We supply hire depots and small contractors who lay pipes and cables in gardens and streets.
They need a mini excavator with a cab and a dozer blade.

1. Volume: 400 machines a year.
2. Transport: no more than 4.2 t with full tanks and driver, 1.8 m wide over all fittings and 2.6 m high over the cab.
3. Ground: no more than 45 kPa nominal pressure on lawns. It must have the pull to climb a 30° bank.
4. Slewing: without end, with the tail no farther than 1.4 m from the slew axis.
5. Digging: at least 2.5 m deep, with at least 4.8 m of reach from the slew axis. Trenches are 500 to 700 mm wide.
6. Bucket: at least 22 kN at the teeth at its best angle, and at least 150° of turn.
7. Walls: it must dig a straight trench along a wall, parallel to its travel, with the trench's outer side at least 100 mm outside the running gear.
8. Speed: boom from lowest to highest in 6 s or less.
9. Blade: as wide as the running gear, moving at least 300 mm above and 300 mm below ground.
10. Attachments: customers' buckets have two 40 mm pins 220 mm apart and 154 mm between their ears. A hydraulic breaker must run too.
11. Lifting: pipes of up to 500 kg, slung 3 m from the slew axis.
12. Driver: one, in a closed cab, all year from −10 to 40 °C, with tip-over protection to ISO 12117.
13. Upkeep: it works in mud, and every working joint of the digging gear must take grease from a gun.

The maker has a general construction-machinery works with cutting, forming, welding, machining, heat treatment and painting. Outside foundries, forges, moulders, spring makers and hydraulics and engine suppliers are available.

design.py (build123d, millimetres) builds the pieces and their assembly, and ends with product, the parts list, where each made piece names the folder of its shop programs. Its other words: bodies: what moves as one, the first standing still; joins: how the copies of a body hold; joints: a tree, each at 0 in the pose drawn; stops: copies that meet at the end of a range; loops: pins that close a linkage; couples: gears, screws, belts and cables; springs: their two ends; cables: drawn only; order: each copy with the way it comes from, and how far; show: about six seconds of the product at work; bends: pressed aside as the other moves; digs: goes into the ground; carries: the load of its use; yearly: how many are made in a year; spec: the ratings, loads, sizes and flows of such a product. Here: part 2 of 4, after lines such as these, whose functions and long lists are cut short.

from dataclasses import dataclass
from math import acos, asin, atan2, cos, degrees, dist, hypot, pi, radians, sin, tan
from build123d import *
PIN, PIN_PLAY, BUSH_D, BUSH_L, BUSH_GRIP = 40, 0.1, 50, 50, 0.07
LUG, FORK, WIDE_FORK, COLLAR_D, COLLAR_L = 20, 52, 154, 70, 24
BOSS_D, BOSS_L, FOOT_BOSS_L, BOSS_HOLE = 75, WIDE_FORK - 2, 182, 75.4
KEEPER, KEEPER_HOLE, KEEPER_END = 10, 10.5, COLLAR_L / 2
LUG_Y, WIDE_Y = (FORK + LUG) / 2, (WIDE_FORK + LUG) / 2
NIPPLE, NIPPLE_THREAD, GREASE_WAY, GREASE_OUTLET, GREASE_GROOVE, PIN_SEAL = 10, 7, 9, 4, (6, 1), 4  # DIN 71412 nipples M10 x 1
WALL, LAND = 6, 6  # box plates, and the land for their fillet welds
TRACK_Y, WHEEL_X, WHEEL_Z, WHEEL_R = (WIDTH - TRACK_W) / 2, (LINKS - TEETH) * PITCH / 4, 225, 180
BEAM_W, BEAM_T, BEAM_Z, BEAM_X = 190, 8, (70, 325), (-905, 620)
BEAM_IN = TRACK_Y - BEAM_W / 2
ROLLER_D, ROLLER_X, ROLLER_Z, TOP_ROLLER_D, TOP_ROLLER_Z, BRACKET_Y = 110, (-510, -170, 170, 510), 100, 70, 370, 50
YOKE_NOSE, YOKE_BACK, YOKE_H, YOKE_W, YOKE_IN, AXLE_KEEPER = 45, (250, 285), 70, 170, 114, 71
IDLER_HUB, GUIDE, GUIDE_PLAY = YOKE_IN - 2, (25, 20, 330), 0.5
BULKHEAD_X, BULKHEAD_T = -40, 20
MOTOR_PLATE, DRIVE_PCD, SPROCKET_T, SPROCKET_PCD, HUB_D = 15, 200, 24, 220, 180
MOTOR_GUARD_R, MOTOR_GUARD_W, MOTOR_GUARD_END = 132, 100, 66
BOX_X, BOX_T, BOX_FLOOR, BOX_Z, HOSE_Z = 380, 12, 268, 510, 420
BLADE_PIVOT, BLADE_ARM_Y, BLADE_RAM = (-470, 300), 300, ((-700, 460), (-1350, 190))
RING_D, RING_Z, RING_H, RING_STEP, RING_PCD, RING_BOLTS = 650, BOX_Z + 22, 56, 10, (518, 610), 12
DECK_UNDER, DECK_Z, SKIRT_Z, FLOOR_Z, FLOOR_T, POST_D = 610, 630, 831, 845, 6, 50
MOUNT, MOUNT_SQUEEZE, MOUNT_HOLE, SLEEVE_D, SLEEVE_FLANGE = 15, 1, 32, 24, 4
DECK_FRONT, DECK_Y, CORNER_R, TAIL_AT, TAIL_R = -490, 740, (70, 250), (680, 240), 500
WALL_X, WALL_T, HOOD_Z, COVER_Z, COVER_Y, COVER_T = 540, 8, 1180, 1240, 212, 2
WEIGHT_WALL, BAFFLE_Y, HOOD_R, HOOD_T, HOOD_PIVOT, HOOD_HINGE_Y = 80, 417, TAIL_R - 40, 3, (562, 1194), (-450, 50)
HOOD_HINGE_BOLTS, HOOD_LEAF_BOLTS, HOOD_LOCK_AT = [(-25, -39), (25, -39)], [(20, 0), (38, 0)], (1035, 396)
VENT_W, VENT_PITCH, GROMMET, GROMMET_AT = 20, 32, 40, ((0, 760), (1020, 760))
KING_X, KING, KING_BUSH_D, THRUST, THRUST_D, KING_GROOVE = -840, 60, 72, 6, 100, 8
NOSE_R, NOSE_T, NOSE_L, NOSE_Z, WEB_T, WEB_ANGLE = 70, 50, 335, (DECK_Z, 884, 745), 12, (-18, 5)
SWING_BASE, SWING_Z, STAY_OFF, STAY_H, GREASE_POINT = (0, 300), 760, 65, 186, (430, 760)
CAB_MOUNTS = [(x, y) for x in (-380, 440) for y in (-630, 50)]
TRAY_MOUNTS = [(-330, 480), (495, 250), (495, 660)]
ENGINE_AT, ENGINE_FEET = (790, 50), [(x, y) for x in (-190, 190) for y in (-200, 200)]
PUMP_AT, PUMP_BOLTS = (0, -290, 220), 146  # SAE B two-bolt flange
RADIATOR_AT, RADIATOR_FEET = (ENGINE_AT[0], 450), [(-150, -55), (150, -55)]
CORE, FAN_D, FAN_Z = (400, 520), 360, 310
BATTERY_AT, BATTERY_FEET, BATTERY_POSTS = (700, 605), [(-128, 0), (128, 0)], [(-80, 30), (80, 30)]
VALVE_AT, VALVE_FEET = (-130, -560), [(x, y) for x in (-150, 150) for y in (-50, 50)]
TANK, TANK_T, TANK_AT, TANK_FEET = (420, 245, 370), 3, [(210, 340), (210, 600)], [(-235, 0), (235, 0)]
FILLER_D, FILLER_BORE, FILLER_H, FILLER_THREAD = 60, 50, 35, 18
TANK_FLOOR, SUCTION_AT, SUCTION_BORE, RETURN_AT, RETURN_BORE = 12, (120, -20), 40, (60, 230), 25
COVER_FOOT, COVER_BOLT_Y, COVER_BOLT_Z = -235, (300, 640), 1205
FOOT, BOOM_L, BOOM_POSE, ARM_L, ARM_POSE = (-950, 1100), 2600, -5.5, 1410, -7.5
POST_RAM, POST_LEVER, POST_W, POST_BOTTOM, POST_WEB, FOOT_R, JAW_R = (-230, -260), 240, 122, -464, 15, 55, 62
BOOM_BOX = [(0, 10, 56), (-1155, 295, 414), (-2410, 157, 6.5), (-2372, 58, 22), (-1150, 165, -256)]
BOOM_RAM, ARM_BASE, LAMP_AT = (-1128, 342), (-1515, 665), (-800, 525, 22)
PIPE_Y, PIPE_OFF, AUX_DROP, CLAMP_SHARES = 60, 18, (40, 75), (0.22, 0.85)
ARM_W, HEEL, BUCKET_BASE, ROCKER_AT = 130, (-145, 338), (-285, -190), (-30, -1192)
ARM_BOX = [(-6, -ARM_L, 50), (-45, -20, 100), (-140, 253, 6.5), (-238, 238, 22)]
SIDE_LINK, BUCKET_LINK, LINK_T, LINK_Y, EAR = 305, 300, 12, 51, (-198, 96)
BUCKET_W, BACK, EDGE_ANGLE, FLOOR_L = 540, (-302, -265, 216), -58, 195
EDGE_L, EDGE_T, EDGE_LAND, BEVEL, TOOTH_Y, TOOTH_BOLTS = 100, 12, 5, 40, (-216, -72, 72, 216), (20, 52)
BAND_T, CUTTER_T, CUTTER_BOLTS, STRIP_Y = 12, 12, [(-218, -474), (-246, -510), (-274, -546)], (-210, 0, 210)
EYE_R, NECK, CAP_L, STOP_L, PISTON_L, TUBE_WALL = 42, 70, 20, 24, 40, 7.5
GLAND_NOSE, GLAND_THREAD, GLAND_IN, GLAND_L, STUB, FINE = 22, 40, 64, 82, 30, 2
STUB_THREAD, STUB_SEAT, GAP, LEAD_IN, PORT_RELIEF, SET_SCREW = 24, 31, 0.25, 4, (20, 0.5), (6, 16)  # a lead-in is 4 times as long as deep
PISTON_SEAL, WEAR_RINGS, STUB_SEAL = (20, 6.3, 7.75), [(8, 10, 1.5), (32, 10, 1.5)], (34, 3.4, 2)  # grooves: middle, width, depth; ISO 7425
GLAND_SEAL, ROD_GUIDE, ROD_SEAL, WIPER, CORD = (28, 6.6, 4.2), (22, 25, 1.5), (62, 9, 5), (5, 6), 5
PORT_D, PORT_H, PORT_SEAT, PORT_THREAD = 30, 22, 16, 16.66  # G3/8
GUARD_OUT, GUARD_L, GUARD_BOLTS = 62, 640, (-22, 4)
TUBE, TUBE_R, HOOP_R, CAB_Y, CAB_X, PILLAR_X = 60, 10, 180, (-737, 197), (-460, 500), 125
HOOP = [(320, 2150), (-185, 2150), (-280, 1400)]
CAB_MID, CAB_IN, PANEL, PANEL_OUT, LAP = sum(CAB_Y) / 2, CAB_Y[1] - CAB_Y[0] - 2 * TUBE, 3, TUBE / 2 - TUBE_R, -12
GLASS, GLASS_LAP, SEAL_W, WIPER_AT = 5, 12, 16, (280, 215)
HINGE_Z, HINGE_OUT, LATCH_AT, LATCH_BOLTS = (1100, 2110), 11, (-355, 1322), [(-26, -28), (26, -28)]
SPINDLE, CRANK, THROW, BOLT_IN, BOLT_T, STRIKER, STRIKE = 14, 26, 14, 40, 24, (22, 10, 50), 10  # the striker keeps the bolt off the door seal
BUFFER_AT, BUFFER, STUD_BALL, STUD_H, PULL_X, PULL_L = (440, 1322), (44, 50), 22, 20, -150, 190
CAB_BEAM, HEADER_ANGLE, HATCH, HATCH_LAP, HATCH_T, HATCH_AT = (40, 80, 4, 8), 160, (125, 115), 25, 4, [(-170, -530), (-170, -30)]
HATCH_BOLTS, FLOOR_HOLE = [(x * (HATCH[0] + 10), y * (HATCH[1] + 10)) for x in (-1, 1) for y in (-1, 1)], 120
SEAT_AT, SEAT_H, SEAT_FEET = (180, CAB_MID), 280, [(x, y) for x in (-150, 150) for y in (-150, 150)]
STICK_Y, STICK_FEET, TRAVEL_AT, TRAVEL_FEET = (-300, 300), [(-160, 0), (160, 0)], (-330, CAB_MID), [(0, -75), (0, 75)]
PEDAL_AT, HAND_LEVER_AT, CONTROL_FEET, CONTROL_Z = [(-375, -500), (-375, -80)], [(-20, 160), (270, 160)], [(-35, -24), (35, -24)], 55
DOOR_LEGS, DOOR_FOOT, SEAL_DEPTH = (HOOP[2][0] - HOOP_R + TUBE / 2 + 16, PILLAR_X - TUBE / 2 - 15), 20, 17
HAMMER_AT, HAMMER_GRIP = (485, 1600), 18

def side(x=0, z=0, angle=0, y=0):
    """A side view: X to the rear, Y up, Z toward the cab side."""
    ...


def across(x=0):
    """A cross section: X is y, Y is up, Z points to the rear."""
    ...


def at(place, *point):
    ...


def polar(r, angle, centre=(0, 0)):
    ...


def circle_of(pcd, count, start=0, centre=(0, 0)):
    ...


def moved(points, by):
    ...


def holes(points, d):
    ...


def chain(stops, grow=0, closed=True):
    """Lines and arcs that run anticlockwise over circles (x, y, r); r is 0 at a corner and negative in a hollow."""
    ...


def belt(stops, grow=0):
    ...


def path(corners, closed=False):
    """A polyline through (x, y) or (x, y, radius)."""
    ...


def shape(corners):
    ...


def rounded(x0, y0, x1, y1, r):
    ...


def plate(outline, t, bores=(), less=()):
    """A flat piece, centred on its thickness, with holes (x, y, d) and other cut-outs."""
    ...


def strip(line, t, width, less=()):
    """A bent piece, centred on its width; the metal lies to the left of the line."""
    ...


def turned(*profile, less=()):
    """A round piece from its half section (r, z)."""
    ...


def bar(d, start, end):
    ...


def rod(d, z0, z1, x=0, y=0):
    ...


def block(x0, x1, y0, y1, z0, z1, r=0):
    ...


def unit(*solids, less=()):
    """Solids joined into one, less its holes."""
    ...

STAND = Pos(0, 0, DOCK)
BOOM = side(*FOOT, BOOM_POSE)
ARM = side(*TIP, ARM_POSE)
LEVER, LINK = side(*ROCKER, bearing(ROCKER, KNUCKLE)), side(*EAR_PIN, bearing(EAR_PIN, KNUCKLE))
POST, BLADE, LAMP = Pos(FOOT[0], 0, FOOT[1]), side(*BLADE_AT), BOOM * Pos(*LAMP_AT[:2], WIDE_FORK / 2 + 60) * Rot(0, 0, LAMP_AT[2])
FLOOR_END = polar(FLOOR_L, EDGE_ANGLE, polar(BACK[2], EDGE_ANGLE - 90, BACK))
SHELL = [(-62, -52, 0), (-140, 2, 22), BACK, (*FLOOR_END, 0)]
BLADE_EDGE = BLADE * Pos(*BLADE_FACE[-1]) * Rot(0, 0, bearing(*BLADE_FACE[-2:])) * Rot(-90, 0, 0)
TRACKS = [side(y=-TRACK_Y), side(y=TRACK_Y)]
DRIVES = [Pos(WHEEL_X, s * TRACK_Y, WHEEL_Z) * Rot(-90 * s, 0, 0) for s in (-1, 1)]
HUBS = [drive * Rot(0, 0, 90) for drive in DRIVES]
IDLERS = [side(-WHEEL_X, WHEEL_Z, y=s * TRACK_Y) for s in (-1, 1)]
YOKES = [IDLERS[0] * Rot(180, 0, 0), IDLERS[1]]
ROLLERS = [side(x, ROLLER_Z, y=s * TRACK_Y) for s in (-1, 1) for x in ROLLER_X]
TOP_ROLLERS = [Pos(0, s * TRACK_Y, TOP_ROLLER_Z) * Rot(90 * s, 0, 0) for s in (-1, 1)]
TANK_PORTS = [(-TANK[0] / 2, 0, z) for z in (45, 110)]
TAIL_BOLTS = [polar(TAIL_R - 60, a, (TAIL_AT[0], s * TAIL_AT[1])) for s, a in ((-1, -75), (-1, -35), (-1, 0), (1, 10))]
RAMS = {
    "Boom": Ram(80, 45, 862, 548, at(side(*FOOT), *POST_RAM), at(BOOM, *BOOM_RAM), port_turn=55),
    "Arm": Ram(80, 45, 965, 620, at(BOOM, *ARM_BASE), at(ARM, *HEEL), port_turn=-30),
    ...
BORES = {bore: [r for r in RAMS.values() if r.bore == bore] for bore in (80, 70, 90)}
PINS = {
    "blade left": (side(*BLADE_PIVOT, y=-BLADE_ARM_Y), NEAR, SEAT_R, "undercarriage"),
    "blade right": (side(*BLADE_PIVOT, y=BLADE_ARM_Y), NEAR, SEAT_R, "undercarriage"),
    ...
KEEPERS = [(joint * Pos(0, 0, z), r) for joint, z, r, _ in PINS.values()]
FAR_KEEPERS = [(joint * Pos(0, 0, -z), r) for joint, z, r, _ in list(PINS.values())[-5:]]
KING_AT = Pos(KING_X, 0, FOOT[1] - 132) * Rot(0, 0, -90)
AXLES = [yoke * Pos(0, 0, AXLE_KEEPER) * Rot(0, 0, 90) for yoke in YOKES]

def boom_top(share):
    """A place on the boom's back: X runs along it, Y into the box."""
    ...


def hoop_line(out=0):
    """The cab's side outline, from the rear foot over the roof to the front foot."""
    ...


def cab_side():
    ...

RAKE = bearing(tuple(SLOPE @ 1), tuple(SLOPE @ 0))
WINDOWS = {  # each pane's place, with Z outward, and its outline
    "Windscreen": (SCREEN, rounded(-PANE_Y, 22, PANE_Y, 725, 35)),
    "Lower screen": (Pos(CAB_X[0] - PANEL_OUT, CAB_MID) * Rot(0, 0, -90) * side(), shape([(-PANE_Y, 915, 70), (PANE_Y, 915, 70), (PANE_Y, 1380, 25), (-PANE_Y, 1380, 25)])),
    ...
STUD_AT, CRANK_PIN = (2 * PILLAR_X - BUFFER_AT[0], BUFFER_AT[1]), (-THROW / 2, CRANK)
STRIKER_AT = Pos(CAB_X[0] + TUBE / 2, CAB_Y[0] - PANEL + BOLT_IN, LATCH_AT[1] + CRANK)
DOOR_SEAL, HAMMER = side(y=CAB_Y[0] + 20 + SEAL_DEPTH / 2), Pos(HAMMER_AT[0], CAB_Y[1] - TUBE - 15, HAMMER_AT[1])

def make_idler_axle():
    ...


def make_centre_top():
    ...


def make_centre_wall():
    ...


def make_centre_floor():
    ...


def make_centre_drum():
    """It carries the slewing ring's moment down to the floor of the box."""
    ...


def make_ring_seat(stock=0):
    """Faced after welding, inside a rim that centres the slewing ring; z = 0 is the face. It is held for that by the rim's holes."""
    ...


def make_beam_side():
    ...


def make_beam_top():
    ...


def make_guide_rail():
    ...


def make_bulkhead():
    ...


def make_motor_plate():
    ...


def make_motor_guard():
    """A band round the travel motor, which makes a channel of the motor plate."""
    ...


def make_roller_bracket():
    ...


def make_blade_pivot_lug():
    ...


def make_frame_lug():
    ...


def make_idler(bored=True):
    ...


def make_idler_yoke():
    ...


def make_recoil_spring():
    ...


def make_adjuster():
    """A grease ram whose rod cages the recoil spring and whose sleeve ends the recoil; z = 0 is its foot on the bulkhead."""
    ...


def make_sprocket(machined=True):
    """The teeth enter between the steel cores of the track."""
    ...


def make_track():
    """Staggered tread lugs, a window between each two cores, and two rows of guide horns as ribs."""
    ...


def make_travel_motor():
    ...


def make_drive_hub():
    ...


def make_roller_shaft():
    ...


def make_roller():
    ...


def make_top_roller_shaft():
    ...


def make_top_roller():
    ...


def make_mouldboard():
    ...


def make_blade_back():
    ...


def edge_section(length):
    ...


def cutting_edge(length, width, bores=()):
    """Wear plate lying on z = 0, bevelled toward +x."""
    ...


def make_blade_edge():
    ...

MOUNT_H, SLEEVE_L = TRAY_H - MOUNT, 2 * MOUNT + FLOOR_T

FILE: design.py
def make_counterweight(drilled=True):
    """A crowned wall round the left side and the tail, up to the baffle; z = 0 is the parting."""
    h, (x, y), front = (HOOD_Z - DECK_Z) / 2, TAIL_AT, WALL_X + WALL_T + 2
    half = [(TAIL_R - WEIGHT_WALL + 6, h, 3), (TAIL_R - 28, h, 15), (TAIL_R - 4, h - 110, 250)]
    wall = shape([(TAIL_R - WEIGHT_WALL, 0), *((r, -z, f) for r, z, f in half), (TAIL_R, 0), *half[::-1]])
    with BuildPart() as weight:
        section = Plane.XZ.offset(-y) * Pos(x, 0) * wall
        extrude(section, y, dir=(0, -1, 0))
        revolve(section, Axis((x, y, 0), (0, 0, 1)), 90)
        extrude(Plane.YZ.offset(x) * Pos(y, 0) * wall, x - front, dir=(-1, 0, 0))
        mirror(about=Plane.XZ)
        with BuildSketch(Plane.XZ):
            Polygon((front - 1, -h), (front + 6, -h), (front, 0), (front + 6, h), (front - 1, h), align=None)
        extrude(amount=DECK_Y, both=True, mode=Mode.SUBTRACT)
        with BuildSketch(Plane.YZ):
            Polygon((BAFFLE_Y - 9, -h), (DECK_Y + 1, -h), (DECK_Y + 1, h), (BAFFLE_Y - 9, h), (BAFFLE_Y - 2, 0), align=None)
        extrude(amount=x + TAIL_R, mode=Mode.SUBTRACT)
        if drilled:
            add([rod(20, -h, 45 - h, *p) for p in TAIL_BOLTS], mode=Mode.SUBTRACT)
    return weight.part


EXHAUST = (190, -130)


def make_engine_hood():
    """Its slots let the hot air out, well away from the fan and the inlet."""
    (x, y), r, front, (lock_x, lock_y) = TAIL_AT, HOOD_R, HOOD_PIVOT[0] + 3, HOOD_LOCK_AT
    outline = belt([(x, -y, r), (x, y, r), (front, y + r, 0), (front, -y - r, 0)])
    vents = [Pos(625 + VENT_PITCH * k, 200 * row - 570) * rounded(0, 0, VENT_W, 180, 8) for k in range(10) for row in range(4)]
    leaves = [p for hinge_y in HOOD_HINGE_Y for p in moved(HOOD_LEAF_BOLTS, (HOOD_PIVOT[0], hinge_y))]
    return plate(outline, HOOD_T, [*holes(leaves, 9), *holes(moved([EXHAUST], ENGINE_AT), 70)], [*vents, Pos(lock_x, lock_y) * rounded(-35, -35, 35, 35, 5)])


def make_hood_hinge():
    x = WALL_X + WALL_T - HOOD_PIVOT[0]
    knuckles = [solid for y0, y1 in ((-45, -20), (20, 45)) for solid in (bar(20, (0, y0, 0), (0, y1, 0)), block(x, x + 12, y0, y1, -20, 0))]
    return unit(block(x, x + 12, -45, 45, -54, -15), *knuckles, bar(8, (0, -45, 0), (0, 45, 0)), less=[bar(8, (x, y, z), (x + 12, y, z)) for y, z in HOOD_HINGE_BOLTS])


def make_hood_leaf():
    z = HOOD_Z + HOOD_T - HOOD_PIVOT[1]
    return unit(bar(20, (0, -19.8, 0), (0, 19.8, 0)), block(3, 50, -19.8, 19.8, z, z + 10), less=[bar(8.2, (0, -20, 0), (0, 20, 0)), *(rod(8, z, z + 10, x) for x, _ in HOOD_LEAF_BOLTS)])


def make_hood_lock():
    return unit(block(-45, 45, -45, 45, 0, 3), rod(30, -19.8, 12), less=[rod(12.2, -20, 12)])


def make_hood_catch():
    return unit(rod(12, -26, 30), block(-10, 10, -10, 30, -26, -20), rod(22, 12.2, 30), block(-45, 45, -9, 9, 26, 42, 6))


def make_tank_tray():
    r = CORNER_R[1]
    outline = shape([(DECK_FRONT, COVER_Y, 5), (WALL_X - 3, COVER_Y, 5), (WALL_X - 3, DECK_Y, 5), (DECK_FRONT, DECK_Y, r)])
    feet = [p for tank in TANK_AT for p in moved(TANK_FEET, tank)] + [(COVER_FOOT, y) for y in COVER_BOLT_Y]
    return plate(outline, FLOOR_T, [*holes(TRAY_MOUNTS, 17.5), *holes(feet, 8), *((-100, y, 90) for _, y in TANK_AT), *holes(moved([SUCTION_AT], TANK_AT[0]), 100)])


def make_fuel_shell():
    (l, w, h), t = TANK, TANK_T
    line = path([(l / 2 + 40, t), (l / 2, t, 6), (l / 2, h, 12), (-l / 2, h, 12), (-l / 2, t, 6), (-l / 2 - 40, t)])
    return strip(line, t, w, [*(bar(9, (x, -1, 0), (x, t + 1, 0)) for x, _ in TANK_FEET), bar(FILLER_BORE, (0, h - 9, 0), (0, h, 0)),
                              *(bar(PORT_SEAT, (x, z, 0), (x + 9, z, 0)) for x, _, z in TANK_PORTS)])


def make_tank_shell():
    """The oil tank has a return opening besides."""
    x, (y, z) = TANK[0] / 2, RETURN_AT
    return unit(make_fuel_shell(), less=[bar(FILLER_BORE, (x - TANK_T, z, -y), (x, z, -y))])


def make_tank_side():
    l, h = TANK[0] / 2 - TANK_T, TANK[2] - TANK_T
    return plate(shape([(-l, TANK_FLOOR), (l, TANK_FLOOR), (l, h, 9), (-l, h, 9)]), TANK_T)


def make_fuel_floor():
    return unit(block(TANK_T - TANK[0] / 2, TANK[0] / 2 - TANK_T, TANK_T - TANK[1] / 2, TANK[1] / 2 - TANK_T, 0, TANK_T))


def make_tank_floor():
    return unit(make_fuel_floor(), less=[rod(FILLER_BORE, 0, TANK_T, *SUCTION_AT)])


def make_filler_neck():
    return unit(rod(FILLER_D, 0, FILLER_H), less=[rod(FILLER_BORE, 0, FILLER_H)])


def make_filler_cap():
    r, rim = FILLER_D / 2, FILLER_H - FILLER_THREAD + 3
    return turned((0, FILLER_H), (r, FILLER_H), (r, rim), (40, rim), (40, 55, 8), (0, 55))


def make_suction_strainer():
    """It screws on a neck, and its sieve stands in the tank."""
    elbow = [block(-30, 30, -30, 30, 50, 125, 6), bar(SUCTION_BORE + 5, (0, 0, 95), (90, 0, 95))]
    return unit(make_filler_cap(), rod(FILLER_BORE - 2, -220, FILLER_H), *elbow, less=[rod(SUCTION_BORE, -220, 116), bar(SUCTION_BORE, (0, 0, 95), (90, 0, 95))])


def make_return_filter():
    head = [block(-35, 55, -35, 35, 50, 112, 6), bar(RETURN_BORE + 7, (0, 0, 85), (0, 70, 85))]
    return unit(make_filler_cap(), *head, bar(90, (45, 0, 70), (195, 0, 70)), less=[rod(RETURN_BORE, 0, 99), bar(RETURN_BORE, (0, 0, 85), (0, 70, 85))])


def cover_corners():
    return [(WALL_X + WALL_T + COVER_T, COVER_BOLT_Z - 18), (WALL_X + WALL_T + COVER_T, COVER_Z, 6), (-40, COVER_Z, 120), (COVER_FOOT + 35, FLOOR_Z + COVER_T, 4), (COVER_FOOT - 20, FLOOR_Z + COVER_T)]


COVER_W = DECK_Y - COVER_T - COVER_Y
COVER = side(y=COVER_Y + COVER_W / 2)


def make_side_cover():
    cuts = [rod(9, FLOOR_Z - 1, FLOOR_Z + 5, COVER_FOOT, y) for y in COVER_BOLT_Y] + [bar(9, (WALL_X, y, COVER_BOLT_Z), (WALL_X + 20, y, COVER_BOLT_Z)) for y in COVER_BOLT_Y]
    cuts += [rod(90, COVER_Z - 5, COVER_Z + 1, x, y) for x, y in TANK_AT]
    return strip(path(cover_corners()), COVER_T, COVER_W, [COVER.inverse() * cut for cut in cuts])


def make_cover_side():
    _, _, shoulder, foot, _ = cover_corners()
    return plate(shape([(WALL_X - 3, FLOOR_Z + COVER_T), (WALL_X - 3, COVER_Z), shoulder, foot[:2]]), COVER_T)


# Power unit, bought

def feet(points, t, d=13.5):
    return [rod(d, 0, t, x, y) for x, y in points]


def make_engine():
    x, y, z = PUMP_AT
    return unit(block(-130, 130, -230, 230, 25, 400, 20), block(-95, 95, -210, 210, 380, 500, 25), bar(330, (x, y, z), (x, -200, z)),
                *(block(-215, 215, fy - 25, fy + 25, 0, 15) for fy in (-200, 200)), *(block(-140, 140, fy - 25, fy + 25, 10, 60) for fy in (-200, 200)),
                bar(130, (EXHAUST[0] - 20, -170, 400), (EXHAUST[0] - 20, 130, 400)), rod(45, 400, 620, *EXHAUST), bar(120, (-145, -160, 440), (-145, 120, 440)),
                bar(60, (0, 220, FAN_Z), (0, 300, FAN_Z)), bar(FAN_D, (0, 290, FAN_Z), (0, 325, FAN_Z)), bar(90, (-160, -170, 160), (-160, 0, 160)),
                less=[*feet(ENGINE_FEET, 15), bar(101.6, (x, y, z), (x, y + 10, z)), *(bar(12, (s * PUMP_BOLTS / 2, y, z), (s * PUMP_BOLTS / 2, y + 25, z)) for s in (-1, 1))])


def make_pump():
    return unit(rod(101.5, -9, 0), block(-90, 90, -55, 55, 0, 15), block(-55, 55, -85, 85, 10, 190, 15), rod(95, 180, 270), less=feet([(-PUMP_BOLTS / 2, 0), (PUMP_BOLTS / 2, 0)], 15))


def make_radiator():
    w, h = CORE[0] / 2, CORE[1]
    shroud = [block(2 - w, w - 2, -50, -30, FAN_Z - w + 2, FAN_Z + w - 2), bar(FAN_D + 26, (0, -100, FAN_Z), (0, -45, FAN_Z))]
    return unit(block(-w, w, -35, 35, 0, h, 8), block(-180, 180, -72, 0, 0, 15), *shroud, less=[*feet(RADIATOR_FEET, 15), bar(FAN_D + 20, (0, -100, FAN_Z), (0, -35, FAN_Z))])


def make_battery():
    return unit(block(-110, 110, -62, 62, 0, 210, 5), block(-142, 142, -30, 30, 0, 15), *(rod(17, 205, 228, x, y) for x, y in BATTERY_POSTS), less=feet(BATTERY_FEET, 15))


def make_main_fuse():
    return unit(block(-16, 55, -15, 15, 212, 236, 3), less=[rod(17, 212, 228)])


def make_valve_block():
    spools = [bar(24, (x, -110, 60), (x, 110, 60)) for x in range(-112, 113, 28)]
    return unit(block(-130, 130, -70, 70, 0, 120, 5), block(-168, 168, -70, 70, 0, 15), *spools, less=feet(VALVE_FEET, 15))


# Swing post

def drafted(y0, y1, z0, z1, front, back):
    """A rounded bar along x, with draft both ways from the parting x = 0."""
    section = Plane.YZ * rounded(y0, z0, y1, z1, 8)
    return Solid.extrude_taper(section, (-front, 0, 0), 1.2) + Solid.extrude_taper(section, (back, 0, 0), 1.2)


JAW_Z = NOSE_Z[0] + NOSE_T + THRUST - FOOT[1]
JAW_TOP, JAW_ROOT = NOSE_Z[2] - THRUST - 0.5 - FOOT[1], KING_X - FOOT[0] - THRUST_D / 2 - 2  # the lower jaw lies between two thrust faces

def make_swing_post(machined=True):
    """A steel casting with the boom foot at its origin."""
    king, lever, gap, w, web = KING_X - FOOT[0], SWING_Z - FOOT[1], FOOT_BOSS_L / 2 + 1, POST_W, POST_WEB
    profile, plan = lambda stops: side() * plate(belt(stops), 800), lambda stops: plate(belt(stops), 1200)
    body = profile([(web, -120, 0), (-100, -140, 15), (-170, -180, -25), (*POST_RAM, 50), (-262, -450, 20), (web, -470, 0)])
    cheek = profile([(0, 0, FOOT_R), (-120, -140, 20), (-160, -215, 15), (web, -240, 0), (web, -130, 0), (65, -120, 0)])
    jaw = plan([(king, 0, JAW_R), (0, w - 3, 0), (0, 3 - w, 0)])
    flange = plan([(0, w - 3, 0), (-190, 95, 20), (-255, 0, 45), (-190, -95, 20), (0, 3 - w, 0)])
    ear = plan([(0, POST_LEVER, 45), (-75, w - 20, 0), (web, w - 20, 0)])
    with BuildPart() as post:
        add(drafted(-63, 63, POST_BOTTOM + 2, -112, 320, web) & body)
        add(drafted(2 - w, w - 2, POST_BOTTOM + 1, -111, web, web))
        for y0, y1 in ((gap, w), (-w, -gap)):
            add(drafted(y0, y1, -260, 70, 200, 80) & cheek)
        for z0, z1 in ((POST_BOTTOM, POST_BOTTOM + 28), (-375, -347)):
            add(drafted(-w - 20, w + 20, z0, z1, 320, 1) & flange)
        for z0, z1 in ((-156, -110), (JAW_Z - 5, JAW_TOP + 5.5)):
            add(drafted(-w - 20, w + 20, z0, z1, 1, 200) & jaw)
        for z0, z1 in ((lever - 58, lever - FORK / 2), (lever + FORK / 2, lever + 58)):
            add(drafted(0, 320, z0, z1, 100, 60) & ear)
        with BuildSketch(Plane.YZ.offset(POST_RAM[0] + 58)):
            add(rounded(-FORK / 2, -332, FORK / 2, 0, 8))
        extrude(amount=-160, taper=-1.2, mode=Mode.SUBTRACT)
        if machined:
            add([block(web, 200, -w - 5, w + 5, JAW_Z - 10, JAW_Z), block(JAW_ROOT, 200, -w - 5, w + 5, JAW_TOP, JAW_TOP + 10)], mode=Mode.SUBTRACT)
            add([bar(d, a, b) for d, a, b in post_holes()], mode=Mode.SUBTRACT)
    return post.part


def post_holes():
    """Pin bores and keeper threads: diameter, start and end."""
    local = lambda place, *p: at(POST.inverse() * place, *p)
    found = [(KING, local(KING_AT, 0, 0, 30), local(KING_AT, 0, 0, -300)), (KEEPER, local(KING_AT, 0, JAW_R + 1, 0), local(KING_AT, 0, 0, 0))]
    for name in ("foot", "Boom base", "Swing rod"):
        joint, z, r, _ = PINS[name]
        found += [(PIN, local(joint, 0, 0, z + 25), local(joint, 0, 0, -z - 25)), (KEEPER, local(joint, 0, r + 3, z), local(joint, 0, 0, z))]
    return found


# Boom, arm and links

def make_boom_side():
    return plate(belt(BOOM_BOX, LAND), WALL, [(0, 0, BOSS_HOLE)])


def make_boom_top():
    return strip(chain(BOOM_BOX)[:3], WALL, WIDE_FORK - 2 * WALL)


def make_boom_belly():
    return strip(chain(BOOM_BOX)[4:9], WALL, WIDE_FORK - 2 * WALL)


def make_boom_cheek():
    return plate(belt([(-BOOM_L, 0, 62), (-2300, 65, 12), (-2320, 185, 12), (-2530, 85, 20)]), LUG, [(-BOOM_L, 0, PIN)])


def make_boom_top_lug():
    return plate(belt([(*ARM_BASE, 45), (-1550, 520, 0), (-1230, 660, 0), (-1240, 700, 0)]), LUG, [(*ARM_BASE, PIN)], [belt(BOOM_BOX)])


def make_boom_knee_lug():
    return plate(belt([(*BOOM_RAM, 45), (-1020, 420, 0), (-1120, 470, 0), (-1200, 440, 0)]), LUG, [(*BOOM_RAM, PIN)], [belt(BOOM_BOX)])


def make_lamp_guard():
    return strip(path([(-10, -72), (80, -72, 14), (80, 72, 14), (-10, 72)]), 4, 120, [bar(9, (70, 0, 0), (90, 0, 0))])


def make_lamp():
    return unit(block(-45, 50, -62, 62, -50, 50, 12), bar(36, (40, 0, 0), (76, 0, 0)), less=[block(-45, -39, -50, 50, -38, 38), bar(8, (54, 0, 0), (76, 0, 0))])


def make_lamp_lens():
    return unit(block(-45, -39, -50, 50, -38, 38))


def make_pipe_clamp():
    return unit(block(-15, 15, -PIPE_OFF - 13, 0, -10.5, 10.5), less=[bar(16, (-15, -PIPE_OFF, 0), (15, -PIPE_OFF, 0))])


def make_arm_side():
    return plate(belt(ARM_BOX, LAND), WALL, holes([(0, 0), ROCKER_AT, (0, -ARM_L)], BOSS_HOLE))


def make_arm_belly():
    return strip(chain(ARM_BOX)[:3], WALL, ARM_W - 2 * WALL)


def make_arm_back():
    return strip(chain(ARM_BOX)[4:7], WALL, ARM_W - 2 * WALL)


def make_arm_lug():
    outline = belt([(*HEEL, 48), (-272, 238, 15), (-675, 50, -400), (*BUCKET_BASE, 48), (-185, -258, 0), (-20, 70, 0), (30, 215, -110)])
    return plate(outline, LUG, holes([HEEL, BUCKET_BASE], PIN), [belt(ARM_BOX)])


def make_side_link():
    return plate(belt([(0, 0, 44), (130, -18, 50), (SIDE_LINK, 0, 44), (140, 430, -400)]), LUG, holes([(0, 0), (SIDE_LINK, 0)], PIN))


def make_link_plate():
    return plate(belt([(0, 0, 50), (BUCKET_LINK / 2, -430, -400), (BUCKET_LINK, 0, 50)]), LINK_T, holes([(0, 0), (BUCKET_LINK, 0)], BOSS_HOLE))


def make_link_web():
    return unit(block(50, BUCKET_LINK - 60, 34, 42, LINK_T / 2 - LINK_Y, LINK_Y - LINK_T / 2))


# Bucket

def make_bucket_shell():
    return strip(chain(SHELL, closed=False), WALL, BUCKET_W - 2 * WALL)


def bucket_mouth():
    return [(*polar(EDGE_L - 10, EDGE_ANGLE, FLOOR_END), LAND), (-190, -480, 20), (-40, -68, 10)]


def make_bucket_side():
    return plate(belt([(-140, 2, 22 + LAND), (*BACK[:2], BACK[2] + LAND), *bucket_mouth()]), WALL, holes(CUTTER_BOLTS, 14))


def make_side_band():
    return plate(belt([(-132, 14, 5), (-292, -520, 10), (-300, -590, 10), (-265, -592, 10), *bucket_mouth()[1:]]), BAND_T, holes(CUTTER_BOLTS, 12))


def make_side_cutter():
    return plate(belt([(-225, -478, 30), (-265, -525, 30), (-255, -650, 15), (-195, -630, 35), (-180, -560, 30)]), CUTTER_T, holes(CUTTER_BOLTS, 13.5))


def make_bucket_edge():
    return cutting_edge(EDGE_L, BUCKET_W - 2 * WALL, [(x, y, 13.5) for x in TOOTH_BOLTS for y in TOOTH_Y])


def make_tooth(drilled=True):
    """The shank lies on the edge; the point stands ahead of it."""
    _, _, land, shoulder, _ = edge_section(EDGE_L + 2)
    profile = shape([(2, EDGE_T), (*shoulder, 2), (*land, 2), (land[0], -8, 3), (195, -6, 1), (195, -2, 1), (90, EDGE_T + 32, 60), (2, EDGE_T + 25, 8)])
    return unit(side() * plate(profile, 46), less=[rod(12, EDGE_T, 60, x) for x in TOOTH_BOLTS if drilled])


def make_wear_strip():
    top, back, floor = chain(SHELL, closed=False)[2:]
    return strip([e.reversed() for e in (floor.trim(0, 0.85), back, top.trim(0.85, 1))], WALL, 100)


def make_bucket_ear():
    outline = belt([(0, 0, 50), (25, 305, -250), (*EAR, 50), (-350, -60, 0), (-200, -100, 0), SHELL[0]])
    return plate(outline, LUG, holes([(0, 0), EAR], PIN), [belt(SHELL)])


def make_lifting_eye():
    centre = polar(BACK[2] + 48, 120, BACK)
    outline = belt([(*centre, 40), *((*polar(BACK[2], a, BACK), 0) for a in (132, 108))])
    return plate(outline, LUG, [(*centre, 44), (*BACK[:2], 2 * (BACK[2] + WALL))])


# Cylinders

def make_cylinder_eye():
    return plate(shape([(-EYE_R, -EYE_R, EYE_R - 1), (35, -EYE_R), (NECK, -30), (NECK, 30), (35, EYE_R), (-EYE_R, EYE_R, EYE_R - 1)]), BUSH_L, [(0, 0, BUSH_D)])


def cap_profile(bore):
    r, big = bore / 2, bore / 2 + TUBE_WALL
    return [(0, -CAP_L), (big, -CAP_L), (big, 0), (r - 0.1, 0), (r - 0.1, 5), (r - 14, 5), (r - 14, STOP_L), (0, STOP_L)]


def make_cap(bore):
    return turned(*cap_profile(bore))


def make_barrel(name):
    """Honed tube, threaded for the gland. The seals enter by a cone, and a recess keeps them off the edge of the port."""
    ram, (wide, deep) = RAMS[name], PORT_RELIEF
    r, big, end, port = ram.bore / 2, ram.bore / 2 + TUBE_WALL, ram.tube, ram.port_z[1]
    relief = end - GLAND_IN + GLAND_THREAD
    mouth = [(r + FINE, end), (r + FINE, relief), (r + FINE + 0.2, relief), (r + FINE + 0.2, relief - 4), (r + 0.9, relief - 4), (r, relief - 4 - 0.9 * LEAD_IN)]
    recess = [(r, port + wide / 2 + deep * LEAD_IN), (r + deep, port + wide / 2), (r + deep, port - wide / 2), (r, port - wide / 2 - deep * LEAD_IN)]
    return turned((r, 0), (big, 0), (big, end), *mouth, *recess, less=[bar(PORT_SEAT, (0, 0, z), (big + 1, 0, z)) for z in ram.port_z])


def groove(r, size, face, way):
    """A groove in the surface at r; its depth counts from the face that the ring runs on, outward or inward."""
    z, width, depth = size
    return [(r, z - width / 2), (face + way * depth, z - width / 2), (face + way * depth, z + width / 2), (r, z + width / 2)]


def spanner_holes(bore):
    return circle_of(bore - 22, 2)


def make_gland(bore):
    r, big, hole = bore / 2 - 0.05, bore / 2 + TUBE_WALL, BORES[bore][0].rod / 2
    thread = bore / 2 + FINE
    outside = [(r - 8, 0), (r - 8, GLAND_NOSE), (r, GLAND_NOSE), *groove(r, GLAND_SEAL, bore / 2, -1), (r, GLAND_THREAD), (thread, GLAND_THREAD),
               (thread, GLAND_IN - 4), (r, GLAND_IN - 4), (r, GLAND_IN), (big, GLAND_IN), (big, GLAND_L)]
    inside = [(hole + GAP, 0), *groove(hole + GAP, ROD_GUIDE, hole, 1), *groove(hole + GAP, ROD_SEAL, hole, 1),
              (hole + GAP, GLAND_L - WIPER[1]), (hole + WIPER[0], GLAND_L - WIPER[1]), (hole + WIPER[0], GLAND_L)]
    return turned(*outside, *inside[::-1], less=[rod(6, GLAND_L - 8, GLAND_L, x, y) for x, y in spanner_holes(bore + 14)])


def make_piston(bore):
    """An O-ring seals it to the rod, and a set screw under the first wear ring locks it."""
    r, seat, lock = bore / 2 - GAP, STUB_SEAT / 2, WEAR_RINGS[0][0]
    outside = [p for size in (WEAR_RINGS[0], PISTON_SEAL, WEAR_RINGS[1]) for p in groove(r, size, bore / 2, -1)]
    inside = [(STUB / 2, STUB_THREAD + 1), (seat, STUB_THREAD + 1), *groove(seat, STUB_SEAL, seat, 1), (seat, PISTON_L)]
    return turned((STUB / 2, 0), (r, 0), *outside, (r, PISTON_L), *inside[::-1],
                  less=[bar(SET_SCREW[0], (0, 0, lock), (0, r, lock)), *(rod(6, 0, 8, x, y) for x, y in spanner_holes(bore))])


def rod_nose(d):
    """From the thread's relief: a cone to the piston's seat, the shoulder, and a cone for the rod seals."""
    r, stub, seat, z = d / 2 - 0.05, STUB / 2, STUB_SEAT / 2 - 0.03, STUB_THREAD + 4
    return [(stub, z), (seat, z + 0.5 * LEAD_IN), (seat, PISTON_L), (r - 1.2, PISTON_L), (r, PISTON_L + 1.2 * LEAD_IN)]


def make_rod(name):
    ram, stub = RAMS[name], STUB / 2
    thread = [(0, 1), (stub - 1.5, 1), (stub, 2.5), (stub, STUB_THREAD), (stub - 1.5, STUB_THREAD), (stub - 1.5, STUB_THREAD + 4)]
    return turned(*thread, *rod_nose(ram.rod), (ram.rod / 2 - 0.05, ram.rod_l), (0, ram.rod_l))


def make_port():
    return turned((4, -6), (PORT_SEAT / 2 - 0.1, -6), (PORT_SEAT / 2 - 0.1, 0), (PORT_D / 2, 0), (PORT_D / 2, PORT_H), (PORT_THREAD / 2, PORT_H), (PORT_THREAD / 2, 6), (4, 6))


def make_o_ring(inside, cord=CORD):
    with BuildPart() as seal:
        Torus((inside + cord) / 2, cord / 2)
    return seal.part


def make_piston_seal(bore):
    r, root = bore / 2, bore / 2 - PISTON_SEAL[2]
    return turned((root, -3), (r, -3), (r + 0.9, -1), (r + 0.9, 1), (r, 3), (root, 3))


def make_rod_seal(d):
    """A U-cup whose lips face the oil."""
    r, root = d / 2, d / 2 + ROD_SEAL[2]
    return turned((r - 0.6, -4), (r + 1.2, -4), ((r + root) / 2, 0), (root - 1.2, -4), (root + 0.6, -4), (root, 4), (r, 4))


def make_guide_ring(outside, bore, size):
    h = size[1] / 2 - 0.15
    return turned((bore / 2, -h), (outside / 2, -h), (outside / 2, h), (bore / 2, h))


def make_wear_ring(bore):
    return make_guide_ring(bore - 0.06, bore - 2 * WEAR_RINGS[0][2], WEAR_RINGS[0])


def make_rod_guide(d):
    return make_guide_ring(d + 2 * ROD_GUIDE[2], d, ROD_GUIDE)


def make_wiper_ring(d):
    return unit(rod(d + 2 * WIPER[0], -WIPER[1], 0), less=[rod(d - 0.6, -WIPER[1], 0)])


def make_rod_guard():
    line = path([(-72, 20), (-42, 0, 12), (42, 0, 12), (72, 20)])
    return unit(Pos(0, 0, 25 - GUARD_L / 2) * strip(line, 4, GUARD_L), less=[bar(9, (0, -1, z), (0, 5, z)) for z in GUARD_BOLTS])


def make_guard_block():
    return unit(block(-20, 20, 4, GUARD_OUT - EYE_R, -35, 17), less=[bar(8, (0, 0, z), (0, 30, z)) for z in GUARD_BOLTS])


# Cab

def tube_section(size, wall, r):
    return rounded(-size / 2, -size / 2, size / 2, size / 2, r) - rounded(wall - size / 2, wall - size / 2, size / 2 - wall, size / 2 - wall, r - wall)


def bent(section, edges):
    with BuildPart() as tube:
        sweep(Plane(edges[0] @ 0, (0, 0, 1), edges[0] % 0) * section, Wire(edges))
    return tube.part


def opening(name, frame):
    """The hole behind a pane, in the coordinates of the panel at frame."""
    place, outline = WINDOWS[name]
    return frame.inverse() * place * plate(Face(outline.outer_wire().offset_2d(-GLASS_LAP)), 4 * PANEL)


def make_cab_hoop():
    return bent(tube_section(TUBE, 3, TUBE_R), hoop_line())


PILLAR_H = HOOP[0][1] + HOOP_R - TUBE / 2 - FLOOR_Z


def make_door_pillar():
    with BuildPart() as pillar:
        extrude(tube_section(TUBE, 3, TUBE_R), PILLAR_H, dir=(0, 0, 1))
    return pillar.part


def make_cab_beam():
    w, h, wall, r = CAB_BEAM
    return plate(rounded(-w / 2, -h / 2, w / 2, h / 2, r), CAB_IN, less=[rounded(wall - w / 2, wall - h / 2, w / 2 - wall, h / 2 - wall, r - wall)])


def hatch(lap):
    x, y = HATCH
    return rounded(-x - lap, -y - lap, x + lap, y + lap, 30 - lap / 2)


def make_cab_floor():
    outline = rounded(CAB_X[0] - TUBE / 2, CAB_Y[0] - PANEL, CAB_X[1] + TUBE / 2, CAB_Y[1] + PANEL, 12)
    tapped = [*moved(TRAVEL_FEET, TRAVEL_AT), *(p for spot in HATCH_AT for p in moved(HATCH_BOLTS, spot)), *(p for spot in PEDAL_AT + HAND_LEVER_AT for p in moved(CONTROL_FEET, spot))]
    hoses = [(*TRAVEL_AT, 60), (*SEAT_AT, FLOOR_HOLE), *holes(moved(PEDAL_AT, (0, -20)), 26)]
    return plate(outline, FLOOR_T, [*holes(CAB_MOUNTS, MOUNT_HOLE), *holes(tapped, 8), *hoses], [Pos(spot) * hatch(0) for spot in HATCH_AT])


def make_floor_hatch():
    """One lies over the valve block, the other over the slew motor's and the swivel's hoses."""
    return plate(hatch(HATCH_LAP), HATCH_T, holes(HATCH_BOLTS, 9))


CAB = side(y=CAB_MID)


def make_front_panel():
    line = hoop_line(PANEL_OUT)
    return strip([line[4].trim(0.02, 1), *line[5:]], PANEL, CAB_IN, [opening(name, CAB) for name in ("Windscreen", "Lower screen")])


def make_roof():
    line = hoop_line(PANEL_OUT)
    return strip([line[0].trim(0.97, 1), *line[1:4], line[4].trim(0, 0.02)], PANEL, CAB_IN)


def make_rear_panel():
    a, b = (hoop_line(PANEL_OUT)[0] @ f for f in (0, 0.97))
    return unit(block(a.X - PANEL, a.X, a.Y, b.Y, -CAB_IN / 2, CAB_IN / 2), less=[opening("Rear pane", CAB)])


def make_right_panel():
    return unit(plate(cab_side(), PANEL), less=[opening("Side pane", side(y=CAB_Y[1] + PANEL / 2))])


DOOR = side(y=CAB_Y[0] - PANEL / 2)


def make_quarter_panel():
    return unit(plate(cab_side() & rounded(PILLAR_X + 3, 0, 900, 3000, 1), PANEL, [(*BUFFER_AT, 9)]), less=[opening("Quarter pane", DOOR)])


def make_door():
    skin = plate(cab_side() & rounded(-900, FLOOR_Z + 8, PILLAR_X - 3, 3000, 20), PANEL, [*holes([*moved(LATCH_BOLTS, LATCH_AT), STUD_AT], 9), (*LATCH_AT, SPINDLE + 2)])
    return unit(skin, less=[opening(name, DOOR) for name in ("Door pane", "Kick pane")])


def door_frame_stops(foot):
    (front, rear), r = DOOR_LEGS, HOOP_R - TUBE / 2 - 16
    return [(rear, FLOOR_Z + foot, 0), (rear - 70, HOOP[0][1] + r - 70, 70), *((cx, cz, r) for cx, cz in HOOP[1:]), (front, FLOOR_Z + foot, 0)]


def make_door_frame():
    return bent(tube_section(20, 2, 4), chain(door_frame_stops(DOOR_FOOT + 10), closed=False))


def make_door_rail():
    """It closes the door's frame at the foot."""
    return plate(rounded(-10, -10, 10, 10, 4), DOOR_LEGS[1] - DOOR_LEGS[0] + 20, less=[rounded(-8, -8, 8, 8, 2)])

def make_door_seal():
    """It lines the doorway behind the door's frame, and is drawn as the shut door presses it."""
    x, r, (w, t, h) = PILLAR_X - TUBE / 2, HOOP_R - TUBE / 2, STRIKER
    doorway = belt([(x, FLOOR_Z, 0), (x, HOOP[0][1] + r, 0), *((cx, cz, r) for cx, cz in HOOP[1:]), (CAB_X[0] + TUBE / 2, FLOOR_Z, 0)])
    notch = STRIKER_AT * block(-1, w + 1, -t, 1, -h / 2 - 1, h / 2 + 1)
    return unit(plate(doorway, SEAL_DEPTH, less=[belt(door_frame_stops(DOOR_FOOT), 2)]), less=[DOOR_SEAL.inverse() * notch])


def make_hammer_clip():
    return unit(block(-12, 12, -13, 15, -40, 0), less=[rod(HAMMER_GRIP, -40, 0)])


def make_glass_hammer():
    return unit(rod(HAMMER_GRIP, -130, 10), bar(20, (-20, 0, 10), (20, 0, 10)), bar(6, (-28, 0, 10), (28, 0, 10)))


RAIL_L, RAIL_OUT, RAIL_D = 680, 70, 16


def handrail_line(length):
    return path([(0, 0), (0, RAIL_OUT, 32), (length, RAIL_OUT, 32), (length, 0)]).order_edges()


def make_handrail(length):
    return bent(Face(Wire.make_circle(RAIL_D / 2), [Wire.make_circle(RAIL_D / 2 - 2)]), handrail_line(length))


def make_pane(name):
    return unit(Solid.extrude(WINDOWS[name][1], (0, 0, GLASS)), less=[rod(16.5, 0, GLASS, *WIPER_AT)] * (name == "Windscreen"))


def make_seal(name):
    edge = WINDOWS[name][1].outer_wire()
    return unit(Solid.extrude(Face(edge.offset_2d(SEAL_W), [edge]), (0, 0, GLASS + 1)))


def make_hinge_leaf():
    return unit(rod(20, -50, 0), rod(10, 0, 35), block(3, 42, HINGE_OUT - 6, HINGE_OUT, -50, 0))


def make_door_leaf():
    return unit(rod(20, 0, 50), block(-42, -3, HINGE_OUT - 6, HINGE_OUT, 0, 50), less=[rod(10.2, 0, 38)])

def make_striker():
    w, t, h = STRIKER
    return unit(block(0, w, -t, 0, -h / 2, h / 2))


def make_latch_case():
    y, z = BOLT_T / 2 + 0.2, -BOLT_IN
    rooms = [block(-45, 37, CRANK - y, CRANK + y, z - BOLT_T - 0.4, z), block(-24, 24, -16, CRANK + y, z, z + 10), rod(SPINDLE + 0.2, -70, 0)]
    return unit(block(-42, 45, -45, 48, -70, -PANEL, 3), less=[*rooms, *(rod(8, -25, 0, x, y) for x, y in LATCH_BOLTS)])


def make_latch_bolt():
    """It shoots behind the striker; its ramp is longer than its reach there, so that the door slams."""
    tip, z, (x, y) = CAB_X[0] + TUBE / 2 + STRIKER[0] - STRIKE - LATCH_AT[0], -BOLT_IN - 0.2, CRANK_PIN
    profile = shape([(22, z), (tip, z), (tip, z - 2), (tip + 16, z - BOLT_T), (22, z - BOLT_T)])
    return unit(Pos(0, CRANK) * Rot(90, 0, 0) * plate(profile, BOLT_T), less=[block(x - 4.1, x + 4.1, y - 6, y + 7, z - 12, z)])


def make_latch_spindle():
    """The inside lever, the crank that draws the bolt, and a square for the outside handle."""
    crank = Pos(0, 0, 5 - BOLT_IN) * plate(belt([(0, 0, 12), (*CRANK_PIN, 7)]), 9.6)
    return unit(rod(SPINDLE, -80, 1), block(-4.5, 4.5, -4.5, 4.5, 0, 26), crank, rod(8, -BOLT_IN - 11, 5 - BOLT_IN, *CRANK_PIN), block(-12, 110, -10, 10, -90, -76, 5))


def make_door_handle():
    return unit(rod(32, 1, 32), block(0, 110, -10, 10, 18, 31, 5), less=[block(-4.48, 4.48, -4.48, 4.48, 0, 26)])


def make_buffer():
    """The open door's stud snaps into it."""
    (d, h), ball = BUFFER, STUD_BALL / 2
    z, throat = h + 2 - STUD_H, ball - 1.5
    return turned((0, 16), (4, 16), (4, 0), (d / 2, 0), (d / 2, h), (ball + 3, h), (throat, z + 9), (throat, z + 7), (ball + 1, z + 2), (ball + 1, z - ball - 1), (0, z - ball - 1))


def make_door_stud():
    return unit(rod(14, 0, STUD_H), Pos(0, 0, STUD_H) * Solid.make_sphere(STUD_BALL / 2), less=[rod(8, 0, 16)])


def make_wiper_motor():
    return unit(block(-45, 45, -40, 80, -70, 0, 8), rod(16, -5, GLASS + 12), less=[rod(8.1, -20, 30)])


def make_wiper_spindle():
    return unit(rod(8, -20, 36))


def make_wiper_arm():
    return unit(rod(30, 22, 40), block(-6, 6, 0, 310, 24, 32), block(-5, 5, 110, 490, GLASS + 0.5, 25), less=[rod(8, 22, 36)])


def make_seat_base():
    w, h = CAB_IN / 2 - 40, SEAT_H
    bolts = [(y, x) for x, y in SEAT_FEET + [p for sy in STICK_Y for p in moved(STICK_FEET, (0, sy))]]
    return strip(path([(w, -h), (w, 0, 20), (-w, 0, 20), (-w, -h)]), WALL, 380, [bar(8, (x, -10, z), (x, 1, z)) for x, z in bolts])


def make_seat():
    return unit(block(-170, 170, -170, 170, 0, 6), block(-120, 120, -120, 120, 0, 80), block(-240, 200, -225, 225, 70, 170, 35),
                Pos(150, 0, 130) * Rot(0, 8, 0) * block(-10, 85, -215, 215, 0, 520, 35), less=feet(SEAT_FEET, 6, 9))


def make_console():
    return unit(block(-175, 175, -30, 30, 0, 6), block(-140, 140, -55, 55, 0, 200, 15), less=[*feet(STICK_FEET, 6, 9), Pos(-90, 0, 196) * Solid.make_sphere(25.1)])


def make_joystick():
    return unit(Solid.make_sphere(25), rod(14, 0, 90), turned((0, 80), (17, 80, 4), (22, 190, 15), (0, 195)))


def make_travel_valve():
    return unit(block(-40, 40, -90, 90, 0, 6), block(-35, 35, -22, 22, 0, 85, 5), bar(16, (0, -52, CONTROL_Z), (0, 52, CONTROL_Z)), less=feet(TRAVEL_FEET, 6, 9))


def make_travel_lever():
    return unit(bar(40, (0, -12, 0), (0, 12, 0)), bar(14, (0, 0, 0), (50, 0, 500)), bar(30, (45, 0, 450), (54, 0, 540)), less=[bar(16.2, (0, -12, 0), (0, 12, 0))])


def make_control_base():
    return unit(block(-46, 46, -35, 15, 0, 6), block(-22, 22, -35, -13, 0, 75, 4), bar(16, (0, -20, CONTROL_Z), (0, 14, CONTROL_Z)), less=feet(CONTROL_FEET, 6, 9))


def make_pedal():
    return unit(bar(40, (0, -12, 0), (0, 12, 0)), block(-8, 8, -10, 10, 0, 34), block(-50, 50, -12, 55, 30, 38, 3), less=[bar(16.2, (0, -12, 0), (0, 12, 0))])


# Fasteners

HEXAGON = {8: (13, 5.3), 10: (16, 6.4), 12: (18, 7.5), 16: (24, 10), 20: (30, 12.5)}


def hexagon(flats, z0, z1):
    return Solid.extrude(Face(Wire.make_polygon([(x, y, z0) for x, y in circle_of(flats / cos(pi / 6), 6)])), (0, 0, z1 - z0))


def make_bolt(d, length):
    return unit(hexagon(HEXAGON[d][0], 0, HEXAGON[d][1]), rod(d, -length, 0))


def make_cap_screw(d, length):
    return unit(rod(1.5 * d, 0, d), rod(d, -length, 0), less=[hexagon(14, d / 2, d)])


def make_set_screw(d, length):
    return unit(rod(d, -length, 0), less=[hexagon(d / 2, -3.5, 0)])


def make_nut(d, height):
    return unit(hexagon(HEXAGON[d][0], 0, height), less=[rod(d, 0, height)])


def each(piece, places):
    return [STAND * place * piece for place in places]


def pair(place, offset):
    return [place * Pos(0, 0, offset), place * Pos(0, 0, -offset)]


def spots(place, points, z, turn=Location()):
    return [place * Pos(x, y, z) * turn for x, y in points]


if __name__ == "__main__":
    O, FLIP, ALONG = Location(), Rot(180, 0, 0), Rot(0, 90, 0)
    rams, boom_ram = list(RAMS.values()), RAMS["Boom"]
    deck, floor, mounts = Pos(0, 0, DECK_Z), FLOOR_Z - FLOOR_T / 2, [Pos(x, y, DECK_Z + MOUNT_H) for x, y in CAB_MOUNTS]
    bosses = [ARM, ARM * Pos(*ROCKER_AT), ARM * Pos(0, -ARM_L), LINK]
    link_bosses = pair(LINK * Pos(BUCKET_LINK, 0), (FORK + BUSH_L) / 2)
    blade_arms = [PINS[name][0] for name in ("blade left", "blade right")]
    sealed = [(BOOM, FOOT_BOSS_L), *((boss, BOSS_L) for boss in bosses), *((idler, IDLER_HUB) for idler in IDLERS)]
    bushes = [*(eye for r in rams for eye in r.eyes), *(p for hub, length in sealed for p in pair(hub, (length - BUSH_L) / 2 - PIN_SEAL)), *link_bosses, *blade_arms]
    guides = [Pos(0, s * TRACK_Y + t * (BEAM_W / 2 - BEAM_T - GUIDE[0] / 2), WHEEL_Z + u * ((YOKE_H + GUIDE[1]) / 2 + GUIDE_PLAY)) * across(BEAM_X[0] + 5)
              for s in (-1, 1) for t in (-1, 1) for u in (-1, 1)]
    clamps = [boom_top(share) * place for share in CLAMP_SHARES
              for place in (*pair(O, PIPE_Y), *(Pos(0, drop, -WIDE_FORK / 2) * Rot(90, 0, 0) for drop in AUX_DROP))]
    hatches = [Pos(x, y, FLOOR_Z + HATCH_T / 2) for x, y in HATCH_AT]
    keepers = [*KEEPERS, *FAR_KEEPERS[-2:], (KING_AT, JAW_R), *((axle, YOKE_NOSE) for axle in AXLES)]
    rail = side(y=CAB_Y[0]) * Pos(hoop_line(10)[4] @ 0.96) * Rot(90, 0, 0) * Rot(0, RAKE, 0)
    assembly = Compound(children=[
        STAND * across() * make_centre_top(),  # Centre top-1
        *each(make_centre_wall(), pair(across(), BOX_X + BOX_T / 2)),  # Centre wall
        STAND * Pos(0, 0, BOX_FLOOR - 4) * make_centre_floor(),  # Centre floor-1
        STAND * make_centre_drum(),  # Centre drum-1
        STAND * Pos(0, 0, RING_Z) * make_ring_seat(),  # Ring seat-1
        *each(make_beam_side(), [p for track in TRACKS for p in pair(track, (BEAM_W - BEAM_T) / 2)]),  # Beam side
        *each(make_beam_top(), [Pos(0, s * TRACK_Y, BEAM_Z[1] - BEAM_T / 2) for s in (-1, 1)]),  # Beam top
        *each(make_guide_rail(), guides),  # Guide rail
        *each(make_bulkhead(), [Pos(0, s * TRACK_Y, WHEEL_Z) * across(x + BULKHEAD_T / 2) for s in (-1, 1) for x in (BULKHEAD_X, BEAM_X[1] - BULKHEAD_T - LAND)]),  # Bulkhead
        *each(make_motor_plate(), pair(side(WHEEL_X, WHEEL_Z), BEAM_IN - MOTOR_PLATE / 2)),  # Motor plate
        *each(make_motor_guard(), pair(side(WHEEL_X, WHEEL_Z), BEAM_IN - MOTOR_PLATE - MOTOR_GUARD_W / 2)),  # Motor guard
        *each(make_roller_bracket(), pair(side(0, TOP_ROLLER_Z), TRACK_Y - BRACKET_Y - BOX_T / 2)),  # Roller bracket
        *each(make_blade_pivot_lug(), [p for arm in blade_arms for p in pair(arm, LUG_Y)]),  # Blade pivot lug
        *each(make_frame_lug(), pair(side(*BLADE_RAM[0]), LUG_Y)),  # Frame lug
        *each(make_idler(), IDLERS),  # Idler
        *each(make_idler_yoke(), [yoke * Rot(-90, 0, 0) for yoke in YOKES]),  # Idler yoke
        *each(make_idler_axle(), AXLES),  # Idler axle
        *each(make_recoil_spring(), [idler * Pos(YOKE_BACK[1], 0) * ALONG for idler in IDLERS]),  # Recoil spring
        *each(make_adjuster(), [Pos(BULKHEAD_X, s * TRACK_Y, WHEEL_Z) * Rot(0, -90, 0) for s in (-1, 1)]),  # Track adjuster
        *each(make_nut(20, 18), [idler * Pos(YOKE_BACK[0] - 18, 0) * ALONG for idler in IDLERS]),  # Cage nut
        *each(make_bolt(16, 45), [Pos(BULKHEAD_X + BULKHEAD_T, s * TRACK_Y, WHEEL_Z) * ALONG for s in (-1, 1)]),  # Adjuster bolt
        *each(make_roller_shaft(), ROLLERS),  # Roller shaft
        *each(make_roller(), ROLLERS),  # Roller
        *each(make_bolt(16, 35), [roller * turn * Pos(0, 0, BEAM_W / 2) for turn in (O, FLIP) for roller in ROLLERS]),  # Roller bolt
        *each(make_top_roller_shaft(), TOP_ROLLERS),  # Top roller shaft
        *each(make_top_roller(), TOP_ROLLERS),  # Top roller
        *each(make_bolt(12, 30), [roller * Pos(0, 0, BRACKET_Y + BOX_T) for roller in TOP_ROLLERS]),  # Top roller bolt
        *each(make_travel_motor(), DRIVES),  # Travel motor
        *each(make_drive_hub(), HUBS),  # Drive hub
        *each(make_bolt(12, 35), [p for d in DRIVES for p in spots(d, circle_of(DRIVE_PCD, 6), -BEAM_W / 2 - MOTOR_PLATE, FLIP)]),  # Drive bolt
        *each(make_sprocket(), HUBS),  # Sprocket
        *each(make_bolt(12, 45), [p for d in HUBS for p in spots(d, circle_of(SPROCKET_PCD, 6), SPROCKET_T / 2)]),  # Sprocket bolt
        *each(make_track(), TRACKS),  # Track
        STAND * BLADE * make_mouldboard(),  # Mouldboard-1
        STAND * BLADE * make_blade_back(),  # Blade back-1
        STAND * BLADE_EDGE * make_blade_edge(),  # Blade edge-1
